Subject: Motion platform with display cabin for our training halls

We train drivers of recovery vehicles and site machines, and we build our own rigs. Our halls now need an electric six-axis motion simulator platform with a one-seat display cabin. We expect to build 12 a year.

It must carry 1,000 kg besides its own deck and cabin, with the moving mass up to 100 mm aft of the middle and 500 mm above the deck. The rider weighs up to 120 kg. From mid position, one motion at a time, we need 200 mm each way along all three axes and 15 degrees each way about them, at 0.5 m/s and 30 degrees/s. Acceleration is 0.8 g upward and 0.5 g sideways.

Each rig gets a 4 x 4 m bay with a concrete floor under a 3.6 m ceiling. Our boarding stairs reach a parked deck of 1.3 m at most. Without rider and payload it may weigh 1,300 kg. Supply is 400 V three phase, 32 A. The halls are dry, 5 to 35 °C, and somewhat dusty.

We have the displays in stock: two 58 inch, standing upright beside the rider (770 x 1,294 mm, VESA 300 x 300), and one 39 inch in front (880 x 490 mm, VESA 400 x 200).

Plan for 20,000 hours, a tenth of them with the full payload. If the mains fails, the rider must be down, level and free to leave within 30 seconds. Electrical equipment follows EN 60204-1.

Works cost should stay below 65,000 euros. We have machining, sheet metal, welding, woodwork and coating in house, and regular suppliers for castings, forgings, extrusions, mouldings, gears, hydraulics, drives and circuit boards.

Please send us a design we can build and service ourselves.

# The design

**What the legs or axes must push**

I allow 590 kg for deck and cabin, so 1,590 kg moves. At 0.8 g upward that is 1,590 x 9.81 x 1.8 = 28 kN. At 0.5 m/s it takes 14 kW, or 16 kW through a drive of 88 % efficiency. A 32 A supply gives about 22 kVA, enough for this, but the drives' own inertia and losses add short peaks.

**Six equal legs instead of stacked axes**

A sled with a lift and a tilting frame on top would need several different drives, and the lowest would carry all the others. Six equal legs between a floor base and the deck share the load, and one leg design is made 72 times a year.

The lower pairs of joints are centred 1,020 mm from the middle, the upper ones 850 mm, with 230 mm between the two of a pair. Parked, a leg is 1,140 mm between joint centres. Pitch sets the stroke: 15 degrees takes the worst leg from about 51 to 420 mm. I choose 440 mm of working stroke, with 15 mm more at each end before the buffers. That leaves room for nearly 18 degrees and for mixed motions.

**The motor beside the cylinder**

A motor in line with the screw is simpler, but adds its 216 mm to every leg, since a coupling takes up the belts' room. At 1,356 mm the upper joints would park about 1,130 mm above the lower ones instead of 858, and the deck would stand at 1.41 m, too high for the stairs. With the motor folded back beside the tube, the deck parks at 1.14 m.

**Screw lead, belt and motor**

Raising the deck at 0.5 m/s asks up to 437 mm/s of a leg. The motor has 10 Nm rated, 30 Nm peak and 4,500 rpm, and a 24 to 48 tooth belt halves its speed.
- Lead 10 gives only 375 mm/s.
- Lead 20 gives 5.5 kN rated, hardly more than the 5.4 kN that I estimate for the worst leg held at the end of one motion.
- Lead 16 gives 600 mm/s and 10 x 0.88 x 2 x 2π / 0.016 = 6.9 kN rated, 20.7 kN peak.

I estimate 20.0 kN for 0.8 g upward and 15.0 kN for 0.5 g sideways, including the drive's own inertia.

The cost aim decides for a rolled 32 x 16 ball screw over a ground screw or roller screw. Its 45 kN rating gives (45/4.5)³ million turns at a mean 4.5 kN, about 30,000 h at 150 mm/s.

The holding brake sits in the motor, so the belt is part of what holds the deck. The peak pull is 30 Nm / 30.6 mm = 980 N. Two 20 mm belts run side by side, and either alone holds the brake's 20 Nm, or 650 N of its 1,200 N working pull. A needle bearing at the pulley's far end relieves the motor's front bearing.

**Cylinder, guides and stops**

The tube is aluminium, 130 over 106 mm and 765 mm long. In steel it would weigh 17.5 kg more, or 105 kg for six, and use up most of the mass margin. Its hard anodised bore guides the nut's carrier on PTFE rings. A brass key stops the carrier turning. The rod is hard chromed steel, 55 mm across.

Two sealed angular-contact bearings take the thrust at the belt end. An 80 mm polyurethane sleeve at each end is rated for 640 J; I estimate 450 J for an unbraked leg at full speed. Limit switches trip 8 mm before each sleeve.

**Joints without play**

Common rod-end ball joints tilt about 15 degrees. The strokes can ask 33 degrees below and 46 above, so each end gets a cardan joint on tapered rollers, preloaded by ground rings. The fixed yokes lean 35 degrees, close to the legs' direction at mid stroke.

Sideways at 0.5 g the worst leg carries an estimated 9.7 kN. With half of that at the bearing's outer face, 20.5 mm from the cross, a hollow 20 mm pin sees 4,850 x 20.5 / 713 = 139 MPa. 42CrMo4 at 30 HRC has a strength of about 950 MPa, but fatigue in the press fits and at the through pin's 11 mm cross hole has to be worked out. A swivel under the upper joint frees the leg's twist.

**A flat base and a triangular deck frame**

A triangle of tubes would also carry the legs, but needs more mitred joints and separate cable ducts. Two folded channels of 6 mm steel form a T only 55 mm high, and the cables run inside. Six M16 anchors are to hold it; to work out whether they can I must ask for the concrete's grade and thickness.

The deck frame is a triangle of 120 x 60 x 6 tube with two joists. The whole payload at 0.8 g puts 17.7 kN on the long joist. Taken as simply supported over 855 mm, it sees 3.8 kNm / 37,100 mm³ = 102 MPa, of 235 for S235. Fatigue at its welds and holes is still to be calculated. The deck on it is 15 mm plywood.

**A cabin sized by the displays**

Two 770 mm displays need 1,550 mm between the posts, so the cabin is 1,670 mm long. Their 1,294 mm height fits the 1,300 mm between sill and top rail. The frame is welded steel tube, closed with 1.5 mm sheet. The front display hangs outside and is seen through a window. Seat and console's rear feet are bolted into the steel frame.

**Making twelve a year**

Castings would need patterns for few pieces, except the 288 yokes a year, for which one should be priced. Flat and folded steel pieces are laser-cut, blocks are milled, round parts turned. The yokes' bearing seats, the crosses' bores and the pins are finished to close fits. Holes that must agree across a weldment are finished after welding. Belt cases and corner blocks stand on two dowels, one in a slot, so any copy fits any place. Sheet edges across bends, and on pieces too large for the tumbler, would stay square and could cut a hand. They are broken by 0.3 mm by hand before coating, which costs some labour.

Motors, screws, bearings, belts, drives, seat and controls are bought.

**Power, cables and coming down**

The box in the middle of the base holds six drives, a regeneration unit and the safety relay. Each leg has three leads in free loops, which unplug at its foot by M23, M17 and M12 connectors that cannot be swapped within a leg. A clip holds the roof's earth lead 53 mm from its stud, as the deck's shaking could otherwise break it there and leave the roof without its earth.

Without mains the brakes stay shut. While the operator holds a key, a 48 V battery runs all six legs down at up to 25 mm/s: 470 / 25 = 19 s. The door's magnet then lets go.

**Assembly and service**

The legs are built on the bench, pinned to the anchored base in a jig, and the deck frame is lowered onto them. Deck, seat and cabin follow. A belt slips out under the large pulley with the leg in place, once the belts are slack and the cover and the motor pulley's outer support are off.

**Check against the brief**

- Travel: met, for 200 mm and 15 degrees. Singly, over 250 mm in heave, 300 mm in surge and sway, nearly 18 degrees of pitch, 18 of roll and yaw.
- Speed: met; 0.5 m/s asks 437 mm/s and 30 degrees/s about 370 mm/s, of 600.
- Payload and acceleration: to be tested. Upward, 20.0 of 20.7 kN leaves only 3 %; if that fails, a stronger motor is needed.
- Rider: met in the asked motions. 120 kg is 1,180 N at rest, but 2.1 kN at 0.8 g upward, so a seat for 1,200 N would fall 0.9 kN short. The seat is bought for 2.2 kN. The slides also carry 16 kg of seat and upper rails, 136 x 9.81 x 1.8 = 2.4 kN, and are bought for 2.5 kN. Both may cost more. A stop on the buffers may be harder than 0.8 g, and its load on them isn't known yet; I need it before release.
- Parked deck: met, 1.14 of 1.3 m.
- Ceiling: met, about 3.25 of 3.6 m fully raised.
- Bay: met; the asked single motions reach about 1.5 of 2 m from the middle, at the cabin's upper rear corners.
- Mass: estimated at 1,040 kg, perhaps 100 kg more with all switchgear and display strips; to be weighed.
- Displays: the side pair fits, 1,540 mm in 1,550. The front one's 830 x 440 mm window shows only 37 of 39 inches and must be enlarged, with narrower foam tape round it.
- Supply: not shown. Lifting takes 16 kW of about 22 kVA, but a 0.8 g ramp may end at up to 6 x 20.0 kN x 0.437 m/s / 0.88 = 60 kW. Either a sum shows that DC link and breaker bridge this, or an energy store must be added; then to be tested.
- Dust, 5 to 35 °C: to be tested. The legs have wipers and filtered breathers, the fans dust meshes.
- Life: to be tested. I estimate 30,000 h for the thrust bearings with cabin and rider, but 8,000 h at full payload. The asked mix uses 18/30 + 2/8 = 85 % of it.
- Mains failure: 19 s by calculation, if the operator turns the key within 11 s; to be tested. I must ask whether the desk is always manned.
- EN 60204-1: not met while some leads lack a clip beside their terminals; the rest is to be tested.
- Works cost: not costed; due before release, against 65,000 euros. Rolled screws, stock motors and folded sheet serve it.

Some weak spots stay open. The most lopsided pose asks an estimated 7.6 kN of one leg, above its rating, so it may only be passed through or held on the brakes. The controller must still be made to enforce that. The cardan cross takes six set-ups where three would do. 
One more I can't accept. Some leads, like those at the lamp and the video hub, have no clip close to where they leave. The deck's shaking could break them there, so each must get a clip beside its terminal.

The model that follows doesn't have these clips yet, as their places and the leads' new runs have still to be worked out. I won't release it without all of them.

design.py (build123d, millimetres) builds the pieces and their assembly, and ends with product, the parts list, where each made piece names the folder of its shop programs. Part 1 of 6:

FILE: design.py
"""Six-axis motion simulator: a hexapod of six belt-driven ball-screw cylinders under a one-seat display cabin."""

import math

from build123d import *


# ---- Hexapod. A corner's frame has x outward from the middle and y across it.
LOW_CORNERS, UP_CORNERS = (60, 180, 300), (0, 120, 240)
LOW_R, LOW_HALF, LOW_Z = 1020, 115, 145  # lower joint centres
UP_R, UP_HALF = 850, 115  # upper joint centres
LEG_L = 1140  # between joint centres, parked
STROKE, OVERTRAVEL = 440, 15  # for 18 degrees of roll and pitch
TRAVEL = STROKE + 2 * OVERTRAVEL  # from buffer to buffer; parked, the legs rest on the lower ones
SEAT_LEAN = 35  # the fixed yokes point nearly along the legs at mid stroke
MOTOR_TURN = 45  # each motor is turned outward about its leg

# ---- Threads and screw heads
PITCH = {3: 0.5, 4: 0.7, 5: 0.8, 6: 1, 8: 1.25, 10: 1.5, 12: 1.75, 16: 2}
CORE = {3: 2.5, 4: 3.3, 5: 4.2, 6: 5, 8: 6.8, 10: 8.5, 12: 10.2, 16: 14}
CLEAR = {3: 3.4, 4: 4.5, 5: 5.5, 6: 6.6, 8: 9, 10: 11, 12: 13.5, 16: 18}
COUNTERBORE = {6: 11, 8: 15, 10: 18, 16: 26}
CAP_HEAD = {4: (7, 3), 5: (8.5, 4), 6: (10, 5), 8: (13, 6), 10: (16, 8), 12: (18, 10), 16: (24, 14)}  # across, key
BUTTON_HEAD = {5: (9.5, 2.75, 3), 6: (10.5, 3.3, 4), 8: (14, 4.4, 5)}  # across, high, key
SUNK_HEAD = 2.24  # ISO 10642, times the thread
WIDE_WASHER = {5: (30, 5.3, 1.5), 6: (18, 6.4, 1.6), 8: (24, 8.4, 2)}  # across, hole, thick
WASHER = (16, 8.4, 1.6)  # ISO 7089 M8
LOCK_NUT = {5: (8, 4.7, 6.2), 6: (10, 5.2, 7), 8: (13, 6.8, 9.2), 10: (16, 8.4, 11.4), 16: (24, 10.5, 16)}  # ISO 7040, and DIN 985 for M16: flats, hexagon's height, whole height
RIVET_NUT_D, RIVET_NUT_HEAD, RIVET_NUT_BULGE, RIVET_NUT_L, RIVET_NUT_NECK = 7, 9, 10, 12, 5  # M5, countersunk
TAPPER_D, TAPPER_PILOT, TAPPER_CLEAR = 4.8, 3.8, 5.5
FINE, MINOR, RELIEF_W, THREAD_RELIEF = 1.5, 1.6, 3, 2.3  # the large threads: pitch, core below the size, DIN 76 relief
LEAD_IN, PLAY = 0.5, 0.05
EDGE_BREAK = 0.3  # cut edges that a hand meets are broken so much before coating; they are drawn square

# ---- Cardan joints
YOKE_H, YOKE_BASE, YOKE_W, YOKE_GAP, EAR_T, EAR_R = 75, 20, 70, 68, 18, 26
YOKE_L = YOKE_GAP + 2 * EAR_T
YOKE_BOLTS, YOKE_CBORE, YOKE_TAP = 40, 11, 19  # square of four M10
TENON, TENON_H, TENON_R, SOCKET_R, SOCKET_H = 24, 4, 6, 5, 5  # the square tenon locates and clocks a yoke
PIVOT_BEARING, SWIVEL_BEARING = (20, 42, 15, 15, 12), (17, 40, 13.25, 12, 11)  # ISO 355 tapered rollers 32004 X and 30203: bore, outside, and width of whole, cone and cup
CUP_TIGHT = 0.04  # the cups' seats are R7
PIN_D, EYE_D, PIVOT_W = PIVOT_BEARING[0], PIVOT_BEARING[1] - CUP_TIGHT, PIVOT_BEARING[2]
EYE_SHOULDER, EYE_WAY, SEAL_GAP = 3.5, 36, 0.3  # a yoke's two bearings stand back to back, and narrow gaps keep their grease in
CUP_X = YOKE_GAP / 2 + EYE_SHOULDER
PIN_HEAD_X = CUP_X + PIVOT_W
CROSS_W, CROSS_H, CROSS_CORNER, CROSS_LEAD = 64, 48, 6, 2
FIT_RING_T, FIT_HUB_D, FIT_HUB = CUP_X - CROSS_W / 2, 25, 2  # the rings between cross and cones are ground to a preload of 1.5 kN, so a cardan has no play
PIN_TIGHT, PIN_HEAD_D, PIN_HEAD_T, PIN_EDGE = 0.02, 44, 4, 1.5  # the pins, tempered to 30 HRC, are pressed into cross, rings and cones
PIN_THREAD, PIN_THREAD_L, PIN_KEY_PCD, PIN_KEY = 16, 24, 12, (4, 4)  # the through pin is clocked by a pin key; its lock nut, M16 x 1.5, takes 60 Nm
PIN_L = 2 * PIN_HEAD_X - 1
TRUNNION_SEAT = 21  # depth in the cross
TIE_D, TIE_L = 10, 130  # one bolt with a lock nut, at 40 Nm, ties both trunnions and passes through the through pin: it keeps all three
TRUNNION_L = PIN_HEAD_X - CROSS_W / 2 + TRUNNION_SEAT

# ---- Leg. Its frame has z along the leg from the lower joint and x toward the motor.
CENTRES = 153  # HTD 600-8M belt on 24 and 48 teeth
CASE_W, CASE_H, CASE_FLOOR, CASE_R, PLATE_END = 144, 95, 20, 16, CENTRES + 69
CASE_END, CASE_END_R, COVER_RISE = 88, 2, 8  # the case is open toward the motor, where the cover goes on
POCKET_R1, POCKET_R2 = 66, 36
CASE_BOLTS, CASE_CBORE = [(x, y) for x in (-60, 75) for y in (-61, 61)], 18
CASE_DOWELS, CASE_DOWEL_D, CASE_DOWEL_L, CASE_DOWEL_SEAT = [(45, -65), (45, 65)], 6, 20, 10.5  # shut in between case and plate
DOWEL_FLOAT = 1  # the first dowel locates a belt case or corner block; the second only clocks it, in a slot that is so much longer than wide and points at the first
COVER_SCREWS, SPLITTER_SCREWS, CASE_SIDE_TAP = (115, 190), (-20, 20), 11  # on the plate's flanks and the case's end
PLATE_T, PLATE_PILOT, PILOT_H, TENSION = 16, 70, 4, 4  # the motor's cradle slides by TENSION
PLATE_CBORE, SLOT_CBORE, SLOT_CBORE_W = 7, 9, 16.5
CAM_D, CAM_T, CAM_THROW, CAM_Y, CAM_PIN_D, CAM_PIN_R = 26, 4, 3, 43, 5, 10  # an eccentric, turned by a pin key, pushes the cradle out to tension the belts
CASE_Z = YOKE_H
PLATE_Z = CASE_Z + CASE_H
MOUNT_Z = PLATE_Z + PLATE_T
MOTOR_FLANGE, MOTOR_CORNER, MOTOR_FLANGE_T, MOTOR_PILOT, MOTOR_PCD = 130, 14, 14, 110, 145  # the usual 130 servo flange
MOTOR_SEAT = MOTOR_PILOT + PLAY
CRADLE_T, CRADLE_OD, CRADLE_ID, CRADLE_RIM, CRADLE_MOUTH = 10, 108, 84, 18, 13  # the cradle carries the motor and reaches round its pulley, open toward the screw
CRADLE_WAY, CRADLE_ANGLES, CRADLE_TAP = CRADLE_OD + 0.4, (-95, -30, 30, 95), 14
NEEDLE_D, NEEDLE_OD, NEEDLE_W, NEEDLE_PLAY = 25, 37, 17, 0.03  # RNA 4904 in the pulley's far end takes 1 kN of the belts' 1.3, and leaves 0.4 to the motor's front bearing
SUPPORT_T, SUPPORT_GAP, SUPPORT_STUB = 8, 2, 20  # its stub is centred by that bearing while the belts are slack, and then screwed to the cradle
MOTOR_Z = MOUNT_Z + CRADLE_T
MOTOR_TORQUE, MOTOR_PEAK, MOTOR_RPM, EFFICIENCY = 10, 30, 4500, 0.88  # Nm, Nm, top speed; belt and screw together
MOTOR_BODY, MOTOR_L, MOTOR_CAP, MOTOR_SHAFT, MOTOR_SHAFT_L = 114, 216, 55, 22, 50
SOCKET_X, SOCKET_Z, PLUG_L, MOTOR_SOCKETS = 82, 95, 55, [(-20, 23), (20, 17)]  # y and thread of the angled sockets: power, encoder
BELT_PITCH, BELT_W, BELT_T, TEETH_MOTOR, TEETH_SCREW = 8, 20, 2.6, 24, 48
BELT_ZS = (3, 25)  # two belts side by side, set to 330 N a span: they share the peak pull of 980 N, and either alone holds the brake's 650 N
PULLEY_Z = CASE_Z + CASE_FLOOR + BELT_W + 2  # a belt slips out under the screw's pulley with the leg in place
PULLEY_W, PULLEY_HUB = 48, 40
PULLEY_DRAW = 0.5  # the motor pulley's hub stands so far past the shaft's end, so that the end washer, its screw at 4 Nm, clamps it on the shaft's shoulder
PULLEY_L, PULLEY_RECESS = MOTOR_Z - PILOT_H - PULLEY_Z, MOTOR_Z - MOTOR_SHAFT_L - PULLEY_DRAW - PULLEY_Z
CRADLE_L = MOUNT_Z - PULLEY_Z + SUPPORT_GAP
TAPER_D, TAPER_L, TAPER_ANGLE, TAPER_GRIP = 57, 38, 4, 0.04  # taper bush 1615, slit, and drawn shut on the shaft
KEY_W, KEY_L, KEY_SEAT, MOTOR_KEY_Z, END_WASHER_D, END_WASHER_T = 6, 32, 3.5, -27, 28, 3  # DIN 6885 keys
SCREW_D, SCREW_LEAD, DRIVE_D, JOURNAL_D, TIP_D = 32, 16, 22, 25, 15  # the screw lasts 30000 h at a mean 4.5 kN and 150 mm/s
BEARING_OD, BEARING_W, COLLAR_D, COLLAR_T, LOCKNUT_D, LOCKNUT_T = 62, 17, 36, 8, 38, 12  # sealed 7305 pair; a collar brings the locknut clear of the housing
TUBE_OD, TUBE_ID, TUBE_L, TUBE_PCD, TUBE_BOLTS, TUBE_TAP = 130, 106, 765, 118, 6, 17  # the bore is hard anodised and honed for the guide rings
SPIGOT_D = TUBE_ID - 0.4
HOUSING_FLANGE, HOUSING_L, HOUSING_SHOULDER, HOUSING_WAY = 14, 62, 4, 54
RING_D, RING_L, RING_NOSE, RING_BORE, RING_PCD, RING_PINS = 65, 14, 5, 50, 57, (4, 6)  # M65 x 1.5
BUFFER_OD, BUFFER_ID, BUFFER_T, BUFFER_SEAT = 94, 70, 80, 4  # an unbraked leg at full speed (450 J) sinks 30 into it, at 37 kN; nothing hard meets before 34
NUT_D, NUT_L, NUT_PILOT, NUT_FLANGE, NUT_FLANGE_T, NUT_FLATS, NUT_PCD = 56, 84, 10, 86, 14, 65, 71  # flanged nut with the holes of DIN 69051-5; it hangs into the lower buffer
NUT_ANGLES, NUT_CBORE, GREASE_ANGLE, NIPPLE_L = (45, 90, 135, 225, 270, 315), 15, 112.5, 9  # parked, the nipple in its flange lies under a plug in the tube
STOP_RING_T = 10  # takes the nut's screws, and meets the lower buffer
CARRIER_D, CARRIER_L, CARRIER_SOCKET = 104, 52, 20
AIR_D, AIR_PCD, AIR_ANGLES, ROD_AIR_D, ROD_AIR_Z = 10, 84, (160, 180, 200), 6, 14  # air passes the carrier and leaves the rod
GUIDE_W, GUIDE_T, GUIDE_OD, GUIDE_GAP, GUIDE_LIP, GUIDE_INSET = 15, 2.5, 105.6, 28, 101.6, 3  # split rings, sprung over a lip; the shoe stands in their gaps
GUIDE_SEAT = GUIDE_OD - 2 * GUIDE_T
STRIP_W, STRIP_T, STRIP_L, STRIP_Z, STRIP_HOLES = 12, 10, 540, 333, (20, 145, 270, 395, 520)  # stops the nut turning
STRIP_GREASE, STRIP_WAY_D = 330, 3  # a nipple in the tube greases both its flanks
STRIP_SINK = 0.4  # its screws lie below the tube's skin
STRIP_SINK_D = SUNK_HEAD * 5 + 2 * STRIP_SINK
STRIP_R = math.sqrt((TUBE_ID / 2) ** 2 - (STRIP_W / 2) ** 2)
SLOT_W, SLOT_R = 15, 42  # carrier and stop ring clear the key
SHOE_L, SHOE_W, SHOE_H, SHOE_CORNER, SHOE_R = 44, 26, 11.5, 4, 39  # the shoe that runs on the key, in a pocket of the carrier
SHOE_GROOVE, SHOE_FLARE, SHOE_LEAD = STRIP_W + 0.15, 1.5, 4
ROD_D, ROD_ID, ROD_THREAD, ROD_THREAD_L = 55, 45, 52, 30  # M52 x 1.5 into the carrier
SLEEVE_THREAD, SLEEVE_L, SLEEVE_D, SLEEVE_COLLAR, SLEEVE_PINS = 48, 30, 60, 19.5, (6, 5)  # the swivel screws into the rod, M48 x 1.5; its pin holes tighten both of the rod's threads
SLEEVE_NECK_D, SLEEVE_NECK, SLEEVE_GAP, SWIVEL_SEATS = ROD_D - 0.2, 6, 0.5, (4, -13)  # two tapered rollers, back to back, take the thrust both ways
SLEEVE_PIN_Z = (SLEEVE_NECK + SLEEVE_COLLAR) / 2
SPINDLE_D, SPINDLE_T, SPINDLE_HUB_D, SPINDLE_SHANK, SPINDLE_L, SPINDLE_SLIP = 90, 18, 28, 48, 69, 0.01
RETAINER_T, SWIVEL_NUT_D, SWIVEL_NUT_T = 4, 30, 16  # the locknut sets them to a preload of 1.5 kN, so the swivel has no end float
ROD_PLUG_T, ROD_PLUG_WALL, ROD_PLUG_DEPTH = 7, 1.5, 60  # shuts the rod's bore below the swivel, so that the leg breathes only through its filter
CAP_T, CAP_BOSS_D, CAP_BOSS = 26, 84, 31
ROD_BUSH_OD, ROD_BUSH_L, ROD_BUSH_TOP, WIPER_OD, WIPER_T = 60, 40, 20, 63, 7
TIP_BUSH_D, TIP_BUSH_L, TIP_Z, TIP_VENT_PCD, TIP_VENT_D = 44.4, 25, 885, 35, 5
BREATHER_Z = 935
TUBE_Z = MOUNT_Z + HOUSING_FLANGE
CAP_Z = TUBE_Z + TUBE_L
BEARING_Z = MOUNT_Z + HOUSING_SHOULDER
STOP_RING_Z = MOUNT_Z + HOUSING_L + BUFFER_T
CARRIER_Z = STOP_RING_Z + STOP_RING_T + NUT_FLANGE_T
CARRIER_TOP = CARRIER_Z + CARRIER_L + TRAVEL
CAP_SPIGOT = CAP_Z - BUFFER_T - CARRIER_TOP
LIMIT_ZONE, CREEP = 8, 100  # each limit switch trips so far before its buffer, outside the working stroke; the legs lift off and settle at CREEP mm/s
SENSOR_ZS = CARRIER_Z + LIMIT_ZONE, CARRIER_TOP - LIMIT_ZONE
SENSOR_DEPTH = 11.8  # its face is 3 at most from the carrier's metal
SPINDLE_Z = LEG_L - YOKE_H - SPINDLE_T
ROD_END_Z = SPINDLE_Z - SLEEVE_GAP - SLEEVE_COLLAR
SPINDLE_HUB = SLEEVE_GAP + SLEEVE_COLLAR - SWIVEL_SEATS[0] - PIVOT_W
SPINDLE_STEP = SPINDLE_HUB + PIVOT_W + 1
ROD_L = ROD_END_Z - CARRIER_Z - CARRIER_L
SHAFT_END_Z = PULLEY_Z + PULLEY_W - TAPER_L
RING_Z = HOUSING_SHOULDER + 2 * BEARING_W
HOUSING_SOCKET, ROD_SOCKET = RING_Z + 1, ROD_L - SLEEVE_L - 5  # floors of the threaded sockets
GUARD_T, GUARD_X0, GUARD_X1, GUARD_Z0, GUARD_BACK_Z, GUARD_Z1 = 1.5, 90, 234, 160, 215, 470
LID_X0, LID_X1, LID_Z0, LID_Z1, LID_SCREWS = 216, 258, 165, 485, (205, 425)

# ---- Base: a T of two folded channels on three foot plates
BASE_T, BASE_BEND, BASE_Z, FOOT_T = 6, 8, 55, 12
STEM_W, STEM_TIP, BEAM_W, BEAM_X, BEAM_TIP = 330, -1130, 400, 550, 1020
STEM_END = BEAM_X - BEAM_W / 2
FOOT_L, FOOT_LAND, FOOT_TOE = 260, 10, 50
STEM_ANCHORS = [(STEM_TIP - FOOT_TOE / 2, y) for y in (-130, 130)]
BEAM_ANCHORS, ACCESS_D = [(BEAM_X - 150, 800), (BEAM_X + 150, 980)], 46
BOSS_D, BOSS_H = 40, BASE_Z - BASE_T - FOOT_T
LOW_PLAN = [(967, 25), (975, 70), (1066, 150), (1112, 100)]  # half of the corner block's plan
LOW_BLOCK_H = 55
LOW_BOLTS, LOW_CBORE_Z, LOW_DOWELS = [(985, 0), (1088, -22), (1088, 22)], 20, [(1050, -82), (1050, 82)]
DOWEL_D, FOOT_DOWEL_L, HEAD_DOWEL_L = 10, 55, 16  # each is shut in at both ends
FOOT_DOWEL_SEAT, HEAD_DOWEL_SEAT = FOOT_T + FOOT_DOWEL_L - BASE_Z + 0.5, HEAD_DOWEL_L / 2 + 0.5
BLOCK_SLOT_ROOM = 1  # a corner block's dowel slot is so much deeper than its round seat
WAY_L, WAY_W = 130, 50  # cable slots
STEM_WAYS, BEAM_WAYS = [(-670, -85), (-670, 85)], [(BEAM_X + x, y) for x in (-90, 90) for y in (-490, 490)]
LEG_CABLES = [(16, -10), (10, 4.5), (6, 14)]  # motor, encoder and switches: across, and place side by side
DOCK_BACK, DOCK_W, DOCK_H, DOCK_T = 150, 120, 48, 4  # a plate before each slot, where the leg's flexing leads unplug
DOCK_PORTS = [(-36, 23, 25), (4, 17, 20), (38, 12, 16)]  # round connectors M23, M17 and M12, one a cable: place, coupling thread and panel thread
DOCK_HEX, DOCK_NOSE, DOCK_THREAD_L, DOCK_TAIL = 4, 16, 12, 45  # a socket's lengths before and behind the plate's face
GLAND_NUTS = {16: (20, 4), 20: (24, 4), 25: (30, 4)}  # flats and height
RISER, RISER_L, RISER_W = (-100, -20), 530, 110  # the cables rise here into the control box
NOTCH_W, NOTCH_H = 280, 14
STEM_HOLD, HOLD_D = (250, 0), CLEAR[6]  # a tooling hole under the control box
BASE_BOND = (300, 10)  # the base's own earth screw
BOX_BOLTS = [(x, y) for x in (-385, 318) for y in (-115, 115)] + [BASE_BOND]

# ---- Upper frame: a triangle of tubes, with a girder and a plate at each corner
FRAME_W, FRAME_H, FRAME_WALL, FRAME_CORNER, FRAME_TOP = 120, 60, 6, 9, 1125  # under the deck
SIDE_R, GIRDER_R, GIRDER_L = 430, 660, 410
SIDE_L = 2 * (GIRDER_R - SIDE_R * math.sin(math.radians(30))) / math.cos(math.radians(30))
CORNER_PLAN, CORNER_T = [(600, 190), (790, 190), (970, 135)], 15
UP_PLAN, UP_BLOCK_H = [(795, 130), (935, 130)], 85
UP_BOLTS, UP_DOWELS, UP_TAP = [(x, y) for x in (820, 900) for y in (-45, 45)], [(860, -100), (860, 100)], 24
TIP_BOLTS = [(950, -70), (950, 70)]
DECK_SCREW_RUN = (-300, -100, 100, 300)  # along each side
JOISTS = {"Long joist": 0, "Short joist": 220}  # x: under the deck's middle, and under the seat's front
JOIST_SCREWS = [(x, y) for x in JOISTS.values() for y in (-170, -40, 40, 170)]
DECK_Z = FRAME_TOP + CORNER_T

# ---- Control box
BOX_X0, BOX_X1, BOX_HALF, BOX_Z0, BOX_Z1, BOX_T, BOX_LIP = -410, 340, 300, 12, 346, 2, 22
BOX_X, BOX_L = (BOX_X0 + BOX_X1) / 2, BOX_X1 - BOX_X0
SPACER_H = 20
FLOOR_Z = BASE_Z + SPACER_H + BOX_T
BOX_LID_Z, LID_SCREW_YS, LID_SCREW_Z = BOX_Z1 + BOX_T, (-220, 220), BOX_Z1 - 10
VENT, VENT_D = (190, 120), 60  # y and z on the left end
MAIN_SWITCH, GLANDS = (290, 275), [(x, 130) for x in (-260, -300, -340)]  # x and z on the front
INLET, HOST_SOCKETS, BOX_FANS = (255, 270), [(-60, 290), (-110, 290)], [(-232, 170), (76, 170)]  # x and z on the back
LOUVRES, LOUVRE_L, LOUVRE_ROWS = (-80, 205), 100, 16  # y and z on the right end: the fans blow in between the drives, and the air leaves here past the resistor
BACK_Z0 = FLOOR_Z - 15  # the back's lower lip closes against the floor's
ENTRY_SIZE, ENTRY_WAY, ENTRY_FOOT, ENTRY_SCREWS = (30, 50, 17), (22, 42), 3, (-31, 31)  # each leg's cables enter by a split frame
FAN_W, FAN_T, FAN_HOLES, INLET_HOLES = 120, 38, 105, 60
DRIVE_XS, DRIVE_Y, DRIVE_SIZE, LUG = [-320 + 88 * k for k in range(6)], 150, (70, 160, 170), 16
FILTER_X, FILTER_SIZE, REGEN_X, REGEN_SIZE = 188, (60, 160, 90), 262, (80, 200, 170)
RESISTOR_AT, RESISTOR_SIZE = (236, -42), (50, 120, 40)
BATTERY_AT, BATTERY_SIZE = (-376, -18), (56, 120, 170)  # it drives the deck home when the mains fails
SUPPLY_AT, SUPPLY_SIZE, SUPPLY_AIR = (170, -132), (65, 124, 127), 40  # the 24 V supply stands upright and alone before the louvres, with this much air below it
BRACKET_T, BRACKET_W, BRACKET_FOOT, BRACKET_TOP, BRACKET_SCREWS = 3, 76, 90, 25, [(x, y) for x in (25, 75) for y in (-24, 24)]
SUPPLY_H = BRACKET_T + SUPPLY_AIR + SUPPLY_SIZE[1] / 2
RAIL_X, RAIL_Y, RAIL_H, RAIL_END = 60, -228, 7.5, 20  # EN 60715 35 x 7.5, with a screw RAIL_END from each end
RAIL_LS = {"DIN rail": 550, "Brake rail": 510, "Supply rail": BRACKET_W}
RAIL_UNITS = {  # x, then width, height and depth
    "Controller": (-165, 100, 100, 90), "Buffer battery": (-66, 88, 120, 115), "Battery module": (16, 64, 100, 115), "Safety relay": (76, 45, 100, 115),
    "Contactor": (130, 55, 85, 100), "Breaker": (248, 54, 85, 70), "Control fuse": (295, 36, 80, 65), "Cabin breaker": (324, 18, 85, 70),
}
BRAKE_Y, BRAKE_SIZE = -128, (72, 64, 90)  # a dynamic brake before each drive, on a second rail
BOARD_AT, BOARD_L, BOARD_W, BOARD_T, BOARD_R, BOARD_HOLE_D, STANDOFF_L = (-310, RAIL_Y), 170, 100, 1.6, 3, 3.2, 12
BOARD_HOLES = [(x, y) for x in (-80, 0, 80) for y in (-45, 45)]
BOARD_POSTS = [(BOARD_AT[0] + x, BOARD_AT[1] + y) for x, y in BOARD_HOLES]
TERMINAL_XS, TERMINAL_Y = (-62, -40, -18, 18, 40, 62), 42
BOARD_INLET, BOARD_HEADER = (62, -41), (-28, -41)
EARTH_STUDS, LID_STUD, ROOF_STUD = [(x, BASE_BOND[1]) for x in (170, 215, 250)], (300, 20), (-600, -330)  # for cabin, lid and base
EARTH_BAR_AT, EARTH_BAR_SIZE, EARTH_PITCH, EARTH_WAYS = (-74, 256), (574, 12, 4), 22, 26  # behind the drives: a screw for the inlet and for each metal case
EARTH_XS = [EARTH_PITCH * (k - (EARTH_WAYS - 1) / 2) for k in range(EARTH_WAYS)]
EARTH_BAR_STUDS, EARTH_HEAD = (2, 18), (4, 4)  # the ways that hold it on the floor; radius and height of an earth screw's head

# ---- Deck, and the nose that runs round the cabin's front
DECK_HALF, DECK_END, DECK_GAP, DECK_CORNER = 735, 995, 3, 8
TRIM, TRIM_T, TRIM_X0 = 30, 3, -130
NOSE_T, NOSE_TOP, NOSE_H, NOSE_R, NOSE_FRONT, NOSE_FLAT, NOSE_RUN = 2, 1285, 135, 975, -930, 250, (-240, 370)
NOSE_CLIP = (150, 1175)  # along the skirt and up: the bundle hangs from here
NOSE_WAY, NOSE_WAY_D, NOSE_GAP, NOSE_STAY_YS = (-708, -604), 44, 6, (-460, 460)
LUG_T, LUG_L, LUG_FOOT, LUG_H, LUG_SCREWS, LUG_SCREW_H = 6, 240, 42, 48, (-100, 0, 100), 32

# ---- Cabin
CAB_X0, CAB_X1, CAB_HALF, CAB_TOP = -690, 980, 560, 2600
CAB_X, CAB_L = (CAB_X0 + CAB_X1) / 2, CAB_X1 - CAB_X0
POST, SILL_H, POST_WALL, PLUG_T, PANEL_T = 60, 100, 3, 3, 1.5
POST_Y, POST_Z, POST_L = CAB_HALF - POST / 2, DECK_Z + SILL_H, CAB_TOP - POST - DECK_Z - SILL_H
CROSS_L, WALL_Z = 2 * (CAB_HALF - POST), POST_Z + POST_L / 2
SILL_BOLTS, SILL_SCREWS, SOCKET_WAY = (-410, -340), (250, 470, 690, 900), 20  # x
ROOF_SCREWS, POST_SCREWS, CROSS_SCREWS = (-780, -260, 260, 780), (-600, -200, 200, 600), (-250, 0, 250)  # from each rail's middle
MID_Z, MID_H, MID_T, CENTRE_W, CENTRE_T, CENTRE_TOP, BAR_WALL = 1995, 30, 20, 40, 25, 2555, 2
STRAP_W, STRAP_T, STRAP_L = 30, 10, 350
CENTRE_SCREW_ZS = (1230, 1880)
CLIP_R, CLIP_T, CLIP_W, CLIP_REACH, CLIP_ZS = 16, 1, 15, 47, (1450, 1720, 1990)  # the cable bundle's clips on the near front post
LEAD_CLIP_R, LEAD_CLIP_REACH, LEAD_CLIP_ZS, JAMB_CLIP_ZS, BOND_ZS = 7, 17, (1450, 1900, 2350), (1450, 1640), (1560, 1900)  # clips inside, and the frame's earth screws
EARTH_CLIP_R, EARTH_CLIP_REACH, EARTH_CLIP_RUN = 3, 12, 53  # the roof's earth lead has a clip of its own, so far from its stud
SCREEN_W, SCREEN_H, SCREEN_SLAB, SCREEN_HUMP, SCREEN_BEVELS, VESA = 770, 1294, 25, 35, (130, 45, 70), (300, 300)  # VESA 300 x 300
SCREEN_XS, SCREEN_BACK = (CAB_X - 387, CAB_X + 387), -CAB_HALF + MID_T + STRAP_T
SCREEN_BOX, SCREEN_PLUGS = (42, -420), [(-90, 385), (-50, 320)]
SCREEN_JACKS, JACK_COUNT, JACK_PITCH, JACK_D = (-40, 465), 6, 26, 14  # a sunken row of spare sockets
SCREEN_HEADS, SCREEN_HEAD_D = [(x, y) for x in (-228, 288) for y in (-280, 280)], 12  # the screws of the back cover
SCREEN_SEAMS, SEAM = (-570, -180, 570), 2  # level joints of the back cover
EDGE_T, EDGE_L, EDGE_SCREW_XS, EDGE_SCREW_DROP = 3, CAB_L - 2 * POST - 10, (-720, -440, -110, 110, 440, 720), 46  # sill and top rail hold the displays' edges from end to end
BACKSTOP_FOOT, BACKSTOP_LIP, CLAMP_DROP, CLAMP_FOOT = 20, 35, 28, 56  # a welded backstop behind the bevel, and a screwed clamp over the bezel
END_W, END_H, END_Z, END_SLAB, END_HUMP, END_BEVELS, END_VESA = 880, 490, 2290, 40, 40, (70, 70, 60), (400, 200)  # VESA 400 x 200
END_BOX, END_PLUGS = (330, 70), [(-110, -130), (-60, -130)]
END_VENTS, END_VENT, END_VENT_PITCH, END_VENT_COUNT = [(0, 120), (0, 20)], (70, 6), 16, 20  # two rows of slots in its back
END_GAP, PAD_W, PAD_T = 3, 15, 4  # foam tape, squeezed between a display and what holds it
END_BACK = CAB_X0 - PANEL_T - END_GAP - END_SLAB - END_HUMP
END_RAIL_Z, END_HALF, WINDOW = 2000, 505, (830, 440)
STAY_W, STAY_T, STAY_H, STAY_REACH, STAY_SCREWS, STAY_TIP, STAY_YS = 30, 5, 135, 90, (25, 55, 115), 65, (-280, 0, 280)
LEDGE_Z, LEDGE_REACH, LEDGE_H, LEDGE_T = END_RAIL_Z + 40, 108, 50, 2
HANGER_W, HANGER_T, HANGER_KNEE = 40, 5, CAB_TOP - 58
HANGER_FOOT, HANGER_SCREW_X = 35, END_BACK + 24  # its foot is screwed to the ledge
HEAD_Z, HEAD_SCREWS = CAB_TOP - POST / 2, (-470, -END_VESA[0] / 2, END_VESA[0] / 2, 470)
CABIN_FAN, LAMP_AT, LAMP_SIZE = (0, 2380), (400, 0), (300, 50, 22)  # air comes in by the gaps round door and displays
STRIP_AT, STRIP_SIZE, HUB_AT, HUB_SIZE = (330, -430), (450, 55, 55), (-330, -420), (230, 130, 55)
EAR, ROOF_EAR_T = 20, 4  # lamp, strip and hub are bolted by an ear at each end
ROOF_WAYS, GROMMET_D = [(660, -250), (-590, 460)], 20
COIL_AT, COIL_D, COIL_TURNS = (-90, -380), 140, 3  # the spare length of the hub's mains lead lies on the roof
DOOR_GAP, DOOR_LIP, HINGE_ZS, HINGE_W, HINGE_T, KNUCKLE, LOCK_Z, PULL_SPAN = 4, 25, (-450, 0, 450), 66, 4, 12, 1900, 120  # on the far side
DOOR_X0, DOOR_X1 = CAB_X + POST / 2 + DOOR_GAP, CAB_X1 - POST - DOOR_GAP
HINGE_X, HINGE_Y, HINGE_HOLES, PULL_X = DOOR_X1 + DOOR_GAP / 2, CAB_HALF + KNUCKLE / 2 + 1, [(22, -18), (22, 18)], DOOR_X0 + 30
INNER_PULL_X = PULL_X + 110  # keeps the rider's fingers clear of lock and jamb
LINER_T, DOUBLER_W, DOUBLER_H, DOUBLER_L, DOUBLER_WALL = 1, 30, 20, 150, 3  # a welded liner closes the door into a box, with a tube inside at each hinge and pull
DOOR_T, ARMATURE_T, LOCK_W = PANEL_T + DOUBLER_H + LINER_T, 10, 30
JUNCTION_Z, JUNCTION_SIZE = 1320, (50, 50, 35)  # the stop circuit's terminal box on the jamb
STAND_T, STAND_FOOT = 4, 45
SEAT_X, SEAT_STAND, SEAT_HOLES = 320, (450, 420, 100), (300, 300)  # length, width, height
SEAT_SLIDE, RUNNER_STUDS, RUNNER_STUD_L = 110, (260, SEAT_HOLES[1]), 16  # each way: 820 to 1040 from the backrest's foot to the pedals
RUNNER_L, RUNNER_W, RUNNER_H, RUNNER_WALL, RUNNER_PLAY, SLIDER_W, SLIDER_H, SLIDER_LUG = 340, 40, 24, 3, 0.1, 22, 30, 10
RELEASE_X, RELEASE_T = -295, 10  # the bar under the seat's front that frees both latches
CONSOLE_X, CONSOLE_STAND = -125, (250, 640, 540)
SEAT_FEET, CONSOLE_FEET = (JOISTS["Short joist"] - SEAT_X, 100), (-100, 100)  # x of the bolts; all but the console's front pair go into the steel frame
RIB_W, RIB_TOE, RIB_R, RIB_COPE = 50, 20, 60, 10  # an arch welded into the console stops it swaying
WHEEL_HOLES, WHEEL_AT, WHEEL_D, CONSOLE_WAY = (140, 110), (190, 70), 320, (-60, 130)
STOP_AT, STOP_STAND, STOP_REACH, STOP_FEET = (500, -340), (120, 75, 280), 42, [(-35, -28), (35, -28)]  # beside the seat, 450 from the rider's shoulder
PEDAL_X, PEDAL_HOLES = -395, (230, 240)
FLOOR_PLUGS_AT, VIDEO_PLUG_D, USB_PLUG_D = [(250, -985), (205, -1010)], 44, 32  # the leads to the operator's desk


# ======== Shapes that recur
STAND = (Align.CENTER, Align.CENTER, Align.MIN)
HANG = (Align.CENTER, Align.CENTER, Align.MAX)


def turn(point, angle):
    return Vector(*point).rotate(Axis.Z, angle)


def both_halves(half):
    return [(x, -y) for x, y in half] + half[::-1]


def ring_of(pcd, angles):
    return [tuple(turn((pcd / 2, 0), a))[:2] for a in angles]


def square_of(side, at=(0, 0)):
    return [(at[0] + x * side / 2, at[1] + y * side / 2) for x, y in ((1, 1), (-1, 1), (-1, -1), (1, -1))]


def half_section(*corners):
    """The section of a round piece from corners (diameter, z), or (diameter, z, chamfer)."""
    spots, points = [Vector(c[0] / 2, c[1]) for c in corners], []
    for k, (corner, spot) in enumerate(zip(corners, spots)):
        sides = (spots[k - 1], spots[(k + 1) % len(spots)])
        points += [spot + (side - spot).normalized() * corner[2] for side in sides] if len(corner) > 2 else [spot]
    with BuildSketch(Plane.XZ) as section:
        with BuildLine():
            Polyline(*points, close=True)
        make_face()
    return section.sketch


def folded(plane, t, r, *line):
    """The section of a sheet, t thick on the left of line, bent with inside radius r."""
    spots = [Vector(*p) for p in line]
    ways = [(b - a).normalized() for a, b in zip(spots, spots[1:])]
    lefts = [Vector(-w.Y, w.X) for w in (ways[0], *ways, ways[-1])]
    inner = [p + (a + b) * (t / (1 + a.dot(b))) for p, a, b in zip(spots, lefts, lefts[1:])]
    with BuildSketch(plane) as section:
        with BuildLine():
            Polyline(*spots, *inner[::-1], close=True)
        make_face()
        for a, b, right, left in zip(ways, ways[1:], spots[1:], inner[1:]):
            for spot, radius in zip((right, left), (r + t, r) if a.cross(b).Z > 0 else (r, r + t)):
                fillet(section.vertices().sort_by_distance(spot)[0], radius)
    return section.sketch


def tube_section(plane, w, h, wall, r):
    with BuildSketch(plane) as section:
        RectangleRounded(w, h, r)
        RectangleRounded(w - 2 * wall, h - 2 * wall, r - wall, mode=Mode.SUBTRACT)
    return section.sketch


def grid_of(pitches, at=(0, 0)):
    return [(at[0] + x * pitches[0] / 2, at[1] + y * pitches[1] / 2) for x in (-1, 1) for y in (-1, 1)]


def ears(size, at=(0, 0)):
    return [(at[0] + side * (size[0] + EAR) / 2, at[1]) for side in (-1, 1)]


def facing(point, normal):
    """A place whose z looks along normal; its y is upright where it can be."""
    across = Vector(0, 0, 1).cross(Vector(normal))
    return Plane(point, across if across.length else (1, 0, 0), normal).location


def flange(a, b, t, height):
    """The flange and bend on the right of a sheet's edge from a to b. The sheet lies from z = 0 to t; a negative height folds down."""
    a, b = Vector(*a), Vector(*b)
    along = (b - a).normalized()
    line = [(-t, 0), (2 * t, 0), (2 * t, height)] if height > 0 else [(-t, 0), (t, 0), (t, t + height)]
    with BuildPart() as bent:
        extrude(folded(Plane(a + along, (along.Y, -along.X, 0), -along), t, t, *line), (b - a).length - 2, dir=along)
    return bent.part


def tray(length, width, t, height, sides=(0, 1, 2, 3)):
    """A sheet with flanges, length by width outside; sides count from +y anticlockwise."""
    inset = [2 * t * (k in sides) for k in range(4)]
    x0, x1, y0, y1 = inset[1] - length / 2, length / 2 - inset[3], inset[2] - width / 2, width / 2 - inset[0]
    corners = [(x1, y1), (x0, y1), (x0, y0), (x1, y0)]
    with BuildPart() as sheet:
        with BuildSketch():
            Polygon(*corners, align=None)
        extrude(amount=t)
        for k in sides:
            add(flange(corners[k], corners[(k + 1) % 4], t, height))
    return sheet.part


def tapped(d, depth):
    """A blind tapped hole, down from z = 0, with its core drilled two pitches on."""
    with BuildPart() as hole:
        Cylinder(d / 2, depth, align=HANG)
        Cylinder(CORE[d] / 2, depth + 2 * PITCH[d], align=HANG)
    return hole.part


def drilled(d, depth):
    """A blind hole, down from z = 0, with the drill's point."""
    with BuildPart() as hole:
        revolve(half_section((0, 0), (d, 0), (d, -depth), (0, -depth - 0.3 * d)), Axis.Z)
    return hole.part


def seat(d, depth, lead=LEAD_IN):
    """A reamed or bored seat, down from z = 0, with its lead-in."""
    with BuildPart() as hole:
        revolve(half_section((0, 0), (d + 2 * lead, 0), (d, -lead), (d, -depth), (0, -depth)), Axis.Z)
    return hole.part


def yoke_seat(depth=None):
    """What a yoke stands in, down from z = 0: the tenon's socket and four M10."""
    with BuildPart() as holes:
        with BuildSketch():
            RectangleRounded(TENON, TENON, SOCKET_R)
        extrude(amount=-SOCKET_H)
        with Locations(*square_of(YOKE_BOLTS)):
            if depth:
                Cylinder(5, depth, align=HANG)
            else:
                add(tapped(10, YOKE_TAP))
    return holes.part


# ======== Where the legs stand
def leg_ends(corner, side):
    low = turn((LOW_R, side * LOW_HALF, LOW_Z), corner)
    high = turn((UP_R, -side * UP_HALF, LOW_Z), corner + side * 60)
    return low, high + Vector(0, 0, math.sqrt(LEG_L**2 - (high - low).length ** 2))


def yoke_seats(corner, side):
    """The planes of a leg's two fixed yokes: at the joint centres, x along the level pins, z toward the leg."""
    low, high = leg_ends(corner, side)
    level = Vector(0, 0, 1).cross(high - low).normalized()
    lean = Vector(0, 0, 1).rotate(Axis((0, 0, 0), level), SEAT_LEAN)
    return Plane(low, level, lean), Plane(high, level, -lean)


LEGS = [(corner, side) for corner in LOW_CORNERS for side in (-1, 1)]
LOW_FACES = [Pos(0, 0, -BASE_Z) * yoke_seats(0, side)[0].offset(-YOKE_H).location for side in (-1, 1)]
UP_FACES = [Rot(180, 0, 0) * Pos(0, 0, -FRAME_TOP) * yoke_seats(-side * 60, side)[1].offset(-YOKE_H).location for side in (-1, 1)]
TUBE_HOLES = ring_of(TUBE_PCD, [(k + 0.5) * 360 / TUBE_BOLTS for k in range(TUBE_BOLTS)])
MOTOR_HOLES = ring_of(MOTOR_PCD, (45, 135, 225, 315))
CRADLE_HOLES = ring_of((CRADLE_OD + CRADLE_ID) / 2, CRADLE_ANGLES)
CAM_AT = (CENTRES - (MOTOR_FLANGE + CAM_D) / 2, CAM_Y)
NUT_HOLES = ring_of(NUT_PCD, NUT_ANGLES)


# ======== Cardan joints
def make_yoke():
    with BuildPart() as yoke:
        with BuildSketch(Plane.YZ):
            with BuildLine():
                foot = Polyline((YOKE_W / 2, YOKE_BASE - YOKE_H), (YOKE_W / 2, -YOKE_H), (-YOKE_W / 2, -YOKE_H), (-YOKE_W / 2, YOKE_BASE - YOKE_H))
                slope = math.atan2((foot @ 0).Y, (foot @ 0).X) + math.acos(EAR_R / (foot @ 0).length)
                y, z = EAR_R * math.cos(slope), EAR_R * math.sin(slope)
                Line(foot @ 1, (-y, z))
                ThreePointArc((-y, z), (0, EAR_R), (y, z))
                Line((y, z), foot @ 0)
            make_face()
        extrude(amount=YOKE_L / 2, both=True)
        with Locations((0, 0, YOKE_BASE - YOKE_H)):
            Box(YOKE_GAP, 2 * YOKE_W, 2 * YOKE_H, align=STAND, mode=Mode.SUBTRACT)
            with Locations(*square_of(YOKE_BOLTS)):
                CounterBoreHole(CLEAR[10] / 2, COUNTERBORE[10] / 2, YOKE_CBORE, YOKE_BASE)
        with Locations(Plane.YZ.offset(YOKE_L / 2), Plane.ZY.offset(YOKE_L / 2)):
            add(seat(EYE_D, EAR_T - EYE_SHOULDER), mode=Mode.SUBTRACT)
            Hole(EYE_WAY / 2, EAR_T)
        with BuildSketch(Plane.XY.offset(-YOKE_H)):
            RectangleRounded(TENON - PLAY, TENON - PLAY, TENON_R)
        extrude(amount=-TENON_H)
        chamfer(yoke.faces().sort_by(Axis.Z)[0].edges(), LEAD_IN)
    return yoke.part


def make_cross():
    with BuildPart() as cross:
        Box(CROSS_W, CROSS_W, CROSS_H)
        chamfer(cross.edges().filter_by(Axis.Z), CROSS_CORNER)
        chamfer(cross.edges().filter_by(Plane.XY), CROSS_LEAD)
        with PolarLocations(0, 4):
            with Locations(Plane.YZ.offset(CROSS_W / 2)):
                add(seat(PIN_D, CROSS_LEAD), mode=Mode.SUBTRACT)
        with Locations(Plane.YZ, Plane.ZX):
            Hole(PIN_D / 2)
    return cross.part


def make_through_pin():
    d, root, end = PIN_D + PIN_TIGHT, PIN_THREAD - THREAD_RELIEF, -PIN_L - PIN_THREAD_L
    with BuildPart() as pin:
        revolve(half_section((0, end), (PIN_THREAD, end, 1), (PIN_THREAD, -PIN_L - RELIEF_W), (root, -PIN_L - RELIEF_W), (root, -PIN_L), (d, -PIN_L, 1), (d, 0),
                             (PIN_HEAD_D, 0), (PIN_HEAD_D, PIN_HEAD_T, PIN_EDGE), (0, PIN_HEAD_T)), Axis.Z)
        with Locations(Pos(0, 0, -PIN_HEAD_X) * Rot(90, 0, 0)):
            Hole(CLEAR[TIE_D] / 2)
        with Locations(*[(*p, PIN_HEAD_T) for p in ring_of(PIN_KEY_PCD, (90, 270))]):
            add(drilled(*PIN_KEY), mode=Mode.SUBTRACT)
    return pin.part


def make_trunnion():
    d, bore = PIN_D + PIN_TIGHT, CLEAR[TIE_D]
    with BuildPart() as pin:
        revolve(half_section((bore, -TRUNNION_L), (d, -TRUNNION_L, 1), (d, 0), (PIN_HEAD_D, 0), (PIN_HEAD_D, PIN_HEAD_T, PIN_EDGE), (bore, PIN_HEAD_T)), Axis.Z)
    return pin.part


def make_pin_washer():
    return make_ring(PIN_HEAD_D, PIN_THREAD + 0.5, PIN_HEAD_T)


def make_fit_ring(width=FIT_RING_T):
    bore, rim, step = PIN_D, EYE_WAY - 2 * SEAL_GAP, FIT_RING_T - FIT_HUB
    with BuildPart() as ring:
        revolve(half_section((bore, 0, 0.3), (rim, 0, 0.3), (rim, step, 0.3), (FIT_HUB_D, step), (FIT_HUB_D, width), (bore, width)), Axis.Z)
    return ring.part


def raceway(size, z):
    """A tapered bearing's outer raceway, across, at z above the cup's back."""
    return size[1] - 3 - (size[4] - z) / 2


def make_bearing_cup(size):
    _, od, _, _, width = size
    with BuildPart() as cup:
        revolve(half_section((raceway(size, 0), 0), (od, 0, 0.6), (od, width, 0.3), (raceway(size, width), width)), Axis.Z)
    return cup.part


def make_bearing_cone(size):
    """Its rollers are drawn as one ring with it, just clear of the cup"""
    bore, _, top, width, cup = size
    front = top - width
    with BuildPart() as cone:
        revolve(half_section((bore, front, 0.3), (bore + 7, front), (bore + 7, front + 1), (raceway(size, front + 1) - PLAY, front + 1), (raceway(size, cup) - PLAY, cup),
                             (bore + 11, top - 1), (bore + 11, top), (bore, top, 0.6)), Axis.Z)
    return cone.part


# ======== Belt drive
def case_plan(end):
    with BuildSketch() as plan:
        with Locations((end, 0)):
            Rectangle(CASE_W / 2 + end, CASE_W, align=(Align.MAX, Align.CENTER))
        fillet(plan.vertices().group_by(Axis.X)[0], CASE_R)
        fillet(plan.vertices().group_by(Axis.X)[-1], CASE_END_R)
    return plan.sketch


def belt_plan(plane, r1, r2):
    """Circles about the screw and the motor, joined by their tangents."""
    x = (r1 - r2) / CENTRES
    y = math.sqrt(1 - x * x)
    with BuildSketch(plane) as plan:
        with BuildLine():
            big = ThreePointArc((r1 * x, r1 * y), (-r1, 0), (r1 * x, -r1 * y))
            small = ThreePointArc((CENTRES + r2 * x, -r2 * y), (CENTRES + r2, 0), (CENTRES + r2 * x, r2 * y))
            Line(big @ 1, small @ 0)
            Line(small @ 1, big @ 0)
        make_face()
    return plan.sketch


PLATE_SIDE_HOLES = [Plane((x, side * CASE_W / 2, PLATE_T / 2), (1, 0, 0), (0, side, 0)).location for side in (-1, 1) for x in COVER_SCREWS]
CASE_END_HOLES = [Plane((-CASE_W / 2, y, CASE_FLOOR / 2), (0, 1, 0), (-1, 0, 0)).location for y in SPLITTER_SCREWS]


def dowel_slot(plane, at, width):
    with BuildSketch(plane) as slot:
        with Locations(at):
            SlotCenterToCenter(DOWEL_FLOAT, width, rotation=90)
    return slot.sketch

def make_belt_case():
    with BuildPart() as case:
        extrude(case_plan(CASE_END), CASE_H)
        extrude(belt_plan(Plane.XY.offset(CASE_FLOOR), POCKET_R1, POCKET_R2), CASE_H, dir=(0, 0, 1), mode=Mode.SUBTRACT)
        with Locations(*[Pos(*p) * Rot(180, 0, 0) for p in CASE_BOLTS]):
            CounterBoreHole(CLEAR[8] / 2, COUNTERBORE[8] / 2, CASE_CBORE, CASE_H)
        with Locations(Rot(180, 0, MOTOR_TURN)):
            add(yoke_seat(CASE_FLOOR), mode=Mode.SUBTRACT)
        with Locations((*CASE_DOWELS[0], CASE_H)):
            add(seat(CASE_DOWEL_D, CASE_DOWEL_SEAT), mode=Mode.SUBTRACT)
        extrude(dowel_slot(Plane.XY.offset(CASE_H), CASE_DOWELS[1], CASE_DOWEL_D), -CASE_DOWEL_SEAT, mode=Mode.SUBTRACT)
        chamfer(case.edges(Select.LAST).group_by(Axis.Z)[-1], LEAD_IN)
        with Locations(*CASE_END_HOLES):
            add(tapped(5, CASE_SIDE_TAP), mode=Mode.SUBTRACT)
    return case.part


def make_drive_plate():
    with BuildPart() as plate:
        extrude(case_plan(PLATE_END), PLATE_T)
        with Locations((0, 0, PLATE_T)):
            add(seat(PLATE_PILOT, PLATE_T), mode=Mode.SUBTRACT)
        with BuildSketch():
            with Locations((CENTRES, 0)):
                SlotCenterToCenter(TENSION, CRADLE_WAY)
        extrude(amount=PLATE_T, mode=Mode.SUBTRACT)
        for width, depth in ((CLEAR[8], PLATE_T), (SLOT_CBORE_W, SLOT_CBORE)):
            with BuildSketch():
                with Locations(*[(CENTRES + x, y) for x, y in MOTOR_HOLES]):
                    SlotCenterToCenter(TENSION, width)
            extrude(amount=depth, mode=Mode.SUBTRACT)
        with Locations(*[Pos(*p) * Rot(180, 0, 0) for p in TUBE_HOLES]):
            CounterBoreHole(CLEAR[6] / 2, COUNTERBORE[6] / 2, PLATE_CBORE, PLATE_T)
        with Locations(*CASE_BOLTS):
            Hole(4)
        with Locations(CAM_AT):
            Hole(3)
        with Locations(*[Pos(*p) * Rot(180, 0, 0) for p in CASE_DOWELS]):
            add(seat(CASE_DOWEL_D, CASE_DOWEL_SEAT), mode=Mode.SUBTRACT)
        with Locations(*PLATE_SIDE_HOLES):
            add(tapped(5, CASE_SIDE_TAP), mode=Mode.SUBTRACT)
    return plate.part


def make_motor_cradle():
    with BuildPart() as cradle:
        with BuildSketch():
            RectangleRounded(MOTOR_FLANGE, MOTOR_FLANGE, MOTOR_CORNER)
        extrude(amount=CRADLE_T)
        revolve(half_section((0, 0), (CRADLE_OD, 0), (CRADLE_OD, -CRADLE_L, LEAD_IN), (0, -CRADLE_L)), Axis.Z)
        Hole(CRADLE_ID / 2)
        with Locations((0, 0, CRADLE_T)):
            add(seat(MOTOR_SEAT, PILOT_H), mode=Mode.SUBTRACT)
        with Locations((-CRADLE_MOUTH, 0, -CRADLE_RIM)):
            Box(CRADLE_OD, 2 * CRADLE_OD, CRADLE_L, align=(Align.MAX, Align.CENTER, Align.MAX), mode=Mode.SUBTRACT)
        with Locations(*MOTOR_HOLES):
            Hole(CLEAR[8] / 2)
        with Locations(*[Pos(*p, -CRADLE_L) * Rot(180, 0, 0) for p in CRADLE_HOLES]):
            add(tapped(6, CRADLE_TAP), mode=Mode.SUBTRACT)
    return cradle.part


def make_pulley_support():
    with BuildPart() as support:
        revolve(half_section((0, -SUPPORT_T), (CRADLE_OD, -SUPPORT_T, LEAD_IN), (CRADLE_OD, 0, LEAD_IN), (NEEDLE_D, 0, 1), (NEEDLE_D, SUPPORT_STUB, 1), (0, SUPPORT_STUB)), Axis.Z)
        with Locations(*CRADLE_HOLES):
            Hole(CLEAR[6] / 2)
    return support.part


def make_tension_cam():
    with BuildPart() as cam:
        with BuildSketch():
            with Locations((0, -CAM_THROW)):
                Circle(CAM_D / 2)
            Circle(CLEAR[6] / 2, mode=Mode.SUBTRACT)
            with Locations((0, -CAM_PIN_R)):
                Circle(CAM_PIN_D / 2, mode=Mode.SUBTRACT)
        extrude(amount=CAM_T)
    return cam.part


COVER_L = PLATE_END + GUARD_T - CASE_END - 0.5
COVER_AT = Vector(PLATE_END + GUARD_T - COVER_L / 2, 0, CASE_Z + COVER_RISE)


def make_belt_cover():
    with BuildPart() as cover:
        add(tray(COVER_L, CASE_W + 2 * GUARD_T, GUARD_T, MOUNT_Z - 1 - COVER_AT.Z, (0, 2, 3)))
        with BuildSketch(Plane.XZ):
            with Locations(*[(x - COVER_AT.X, PLATE_Z + PLATE_T / 2 - COVER_AT.Z) for x in COVER_SCREWS]):
                Circle(CLEAR[5] / 2)
        extrude(amount=CASE_W, both=True, mode=Mode.SUBTRACT)
    return cover.part


def key_shape(x=0, z=0):
    with BuildSketch(Plane((x, 0, z), (0, 1, 0), (1, 0, 0))) as shape:
        SlotOverall(KEY_L, KEY_W, rotation=90)
    return shape.sketch


def make_key():
    with BuildPart() as key:
        extrude(key_shape(), KEY_W)
    return key.part


def make_motor():
    with BuildPart() as motor:
        with BuildSketch():
            RectangleRounded(MOTOR_FLANGE, MOTOR_FLANGE, MOTOR_CORNER)
        extrude(amount=MOTOR_FLANGE_T)
        for z, length, size in ((MOTOR_FLANGE_T, MOTOR_L - MOTOR_FLANGE_T, MOTOR_BODY - 6), (MOTOR_FLANGE_T, 24, MOTOR_BODY), (MOTOR_L - MOTOR_CAP, MOTOR_CAP - 12, MOTOR_BODY)):
            with BuildSketch(Plane.XY.offset(z)) as body:
                Rectangle(size, size)
                chamfer(body.vertices(), 24)
            extrude(amount=length)
        chamfer(motor.faces().sort_by(Axis.Z)[-1].edges(), 5)
        with PolarLocations(0, 4):
            with Locations(*[(MOTOR_BODY / 2 - 3, y, MOTOR_L / 2) for y in (-26, -13, 0, 13, 26)]):
                Box(6, 6, MOTOR_L - 2 * MOTOR_FLANGE_T)  # cooling ribs
        Cylinder(MOTOR_PILOT / 2, PILOT_H - 0.5, align=HANG)
        for y, d in MOTOR_SOCKETS:
            with Locations((SOCKET_X, y, SOCKET_Z)):
                with Locations((14, 0, 0)):
                    Box(SOCKET_X + 18 - MOTOR_BODY / 2, d + 5, d + 5, align=(Align.MAX, Align.CENTER, Align.MIN))
                Cylinder(d / 2, 12, align=HANG)
        with Locations(*[(*p, 0) for p in MOTOR_HOLES]):
            Cylinder(CLEAR[8] / 2, MOTOR_FLANGE_T, align=STAND, mode=Mode.SUBTRACT)
        revolve(half_section((0, -PILOT_H), (30.1, -PILOT_H), (30.1, 24), (71, 24), (71, 150), (30.1, 150), (30.1, 170.1), (0, 170.1)), Axis.Z, mode=Mode.SUBTRACT)
    return motor.part


def make_motor_rotor():
    with BuildPart() as rotor:
        revolve(half_section((0, -MOTOR_SHAFT_L), (MOTOR_SHAFT, -MOTOR_SHAFT_L, 1), (MOTOR_SHAFT, -PILOT_H), (30, -PILOT_H), (30, 24.1), (70, 24.1), (70, 149.9), (30, 149.9), (30, 170), (0, 170)), Axis.Z)
        extrude(key_shape(MOTOR_SHAFT / 2 - KEY_SEAT, MOTOR_KEY_Z), KEY_W, mode=Mode.SUBTRACT)
        with Locations(Pos(0, 0, -MOTOR_SHAFT_L) * Rot(180, 0, 0)):
            add(tapped(6, 16), mode=Mode.SUBTRACT)
    return rotor.part


def make_plug(d):
    with BuildPart() as plug:
        revolve(half_section((0, 0), (d, 0), (d, 10), (d + 4, 10, 1), (d + 4, -10, 1), (d + 1, -10), (d + 1, -35), (d - 5, 10 - PLUG_L), (0, 10 - PLUG_L)), Axis.Z)
    return plug.part


def pulley_r(teeth):
    return teeth * BELT_PITCH / math.tau - 0.7


def toothed(teeth):
    with BuildSketch() as rim:
        Circle(pulley_r(teeth))
        with PolarLocations(pulley_r(teeth) - 0.8, teeth):
            Circle(2.6, mode=Mode.SUBTRACT)
    return rim.sketch


def make_motor_pulley():
    with BuildPart() as pulley:
        extrude(toothed(TEETH_MOTOR), PULLEY_W)
        with Locations((0, 0, 0), (0, 0, PULLEY_W - 2)):
            Cylinder(pulley_r(TEETH_MOTOR) + 4, 2, align=STAND)
        Cylinder(PULLEY_HUB / 2, PULLEY_L, align=STAND)
        Cylinder(END_WASHER_D / 2 + 2, PULLEY_RECESS, align=STAND, mode=Mode.SUBTRACT)
        with Locations(Rot(180, 0, 0)):
            add(seat(NEEDLE_OD, NEEDLE_W), mode=Mode.SUBTRACT)
        with Locations((0, 0, PULLEY_L)):
            add(seat(MOTOR_SHAFT, PULLEY_L), mode=Mode.SUBTRACT)
        Box((MOTOR_SHAFT + KEY_W) / 2, KEY_W, PULLEY_L, align=(Align.MIN, Align.CENTER, Align.MIN), mode=Mode.SUBTRACT)
    return pulley.part


TAPER_TIP = TAPER_D - 2 * TAPER_L * math.tan(math.radians(TAPER_ANGLE))


def make_screw_pulley():
    with BuildPart() as pulley:
        extrude(toothed(TEETH_SCREW), PULLEY_W)
        revolve(half_section((0, 0), (TAPER_D + 3, 0), (TAPER_D + 3, PULLEY_W - TAPER_L), (TAPER_D, PULLEY_W - TAPER_L), (TAPER_TIP, PULLEY_W), (0, PULLEY_W)), Axis.Z, mode=Mode.SUBTRACT)
    return pulley.part


def make_taper_bush():
    """Its two set screws, which draw it into the pulley and shut it on the shaft, are drawn as their sockets"""
    with BuildPart() as bush:
        revolve(half_section((DRIVE_D - TAPER_GRIP, 0), (TAPER_D, 0), (TAPER_TIP, TAPER_L), (DRIVE_D - TAPER_GRIP, TAPER_L, LEAD_IN)), Axis.Z)
        Box((DRIVE_D + KEY_W) / 2, KEY_W, TAPER_L, align=(Align.MIN, Align.CENTER, Align.MIN), mode=Mode.SUBTRACT)
        Box(TAPER_D, 2, TAPER_L, align=(Align.MAX, Align.CENTER, Align.MIN), mode=Mode.SUBTRACT)
        with BuildSketch():
            with PolarLocations(TAPER_D / 2 - 4, 2, 90):
                RegularPolygon(2.5, 6, major_radius=False)
        extrude(amount=5, mode=Mode.SUBTRACT)
    return bush.part


def make_belt():
    r1, r2 = pulley_r(TEETH_SCREW), pulley_r(TEETH_MOTOR)
    with BuildPart() as belt:
        extrude(belt_plan(Plane.XY, r1 + BELT_T, r2 + BELT_T), BELT_W, dir=(0, 0, 1))
        extrude(belt_plan(Plane.XY, r1, r2), BELT_W, dir=(0, 0, 1), mode=Mode.SUBTRACT)
    return belt.part


def make_ring(od, bore, t, edge=0):
    corners = [(bore, 0), (od, 0), (od, t), (bore, t)]
    with BuildPart() as ring:
        revolve(half_section(*[(*c, edge) if edge else c for c in corners]), Axis.Z)
    return ring.part


def make_end_washer():
    return make_ring(END_WASHER_D, CLEAR[6], END_WASHER_T)


# ======== Screw and thrust bearings
def make_ball_screw():
    hub, collar, tip = PULLEY_Z + PULLEY_W, BEARING_Z + 2 * BEARING_W + COLLAR_T, TIP_Z + TIP_BUSH_L - 0.5
    steps = [(0, SHAFT_END_Z), (DRIVE_D, SHAFT_END_Z, 1), (DRIVE_D, hub), (JOURNAL_D, hub, LEAD_IN), (JOURNAL_D, collar), (SCREW_D, collar), (SCREW_D, TIP_Z), (TIP_D, TIP_Z), (TIP_D, tip, 1), (0, tip)]
    with BuildPart() as screw:
        revolve(half_section(*[(d, z - SHAFT_END_Z, *rest) for d, z, *rest in steps]), Axis.Z)
        extrude(key_shape(DRIVE_D / 2 - KEY_SEAT, TAPER_L / 2), KEY_W, mode=Mode.SUBTRACT)
        with Locations((0, 0, tip - SHAFT_END_Z)):
            add(tapped(6, 16), mode=Mode.SUBTRACT)
    return screw.part


NIPPLE_PLACE = Rot(0, 0, GREASE_ANGLE) * facing((NUT_FLANGE / 2, 0, -NUT_FLANGE_T / 2), (1, 0, 0))


def make_ball_nut():
    d, end = NUT_D - PLAY, NUT_PILOT - NUT_L
    with BuildPart() as nut:
        revolve(half_section((0, end), (d, end, 1), (d, -NUT_FLANGE_T), (NUT_FLANGE, -NUT_FLANGE_T), (NUT_FLANGE, 0), (d, 0), (d, NUT_PILOT, 1), (0, NUT_PILOT)), Axis.Z)
        Box(NUT_FLATS, 2 * NUT_FLANGE, 2 * NUT_L, mode=Mode.INTERSECT)
        Hole(SCREW_D / 2 + PLAY)
        with Locations(*NUT_HOLES):
            Hole(CLEAR[8] / 2)
        with Locations(NIPPLE_PLACE):
            CounterBoreHole(1.5, 3, NIPPLE_L + 2, NUT_FLANGE / 2)  # grease port
    return nut.part


def make_bearing_inner():
    return make_ring(37, JOURNAL_D, BEARING_W, 0.6)


def make_bearing_outer():
    with BuildPart() as ring:
        revolve(half_section((37.1, 1), (53, 1), (53, 0), (BEARING_OD, 0, 0.6), (BEARING_OD, BEARING_W, 0.6), (53, BEARING_W), (53, BEARING_W - 1), (37.1, BEARING_W - 1)), Axis.Z)  # with balls and seals
    return ring.part


def make_thrust_collar():
    return make_ring(COLLAR_D, JOURNAL_D, COLLAR_T, 0.3)
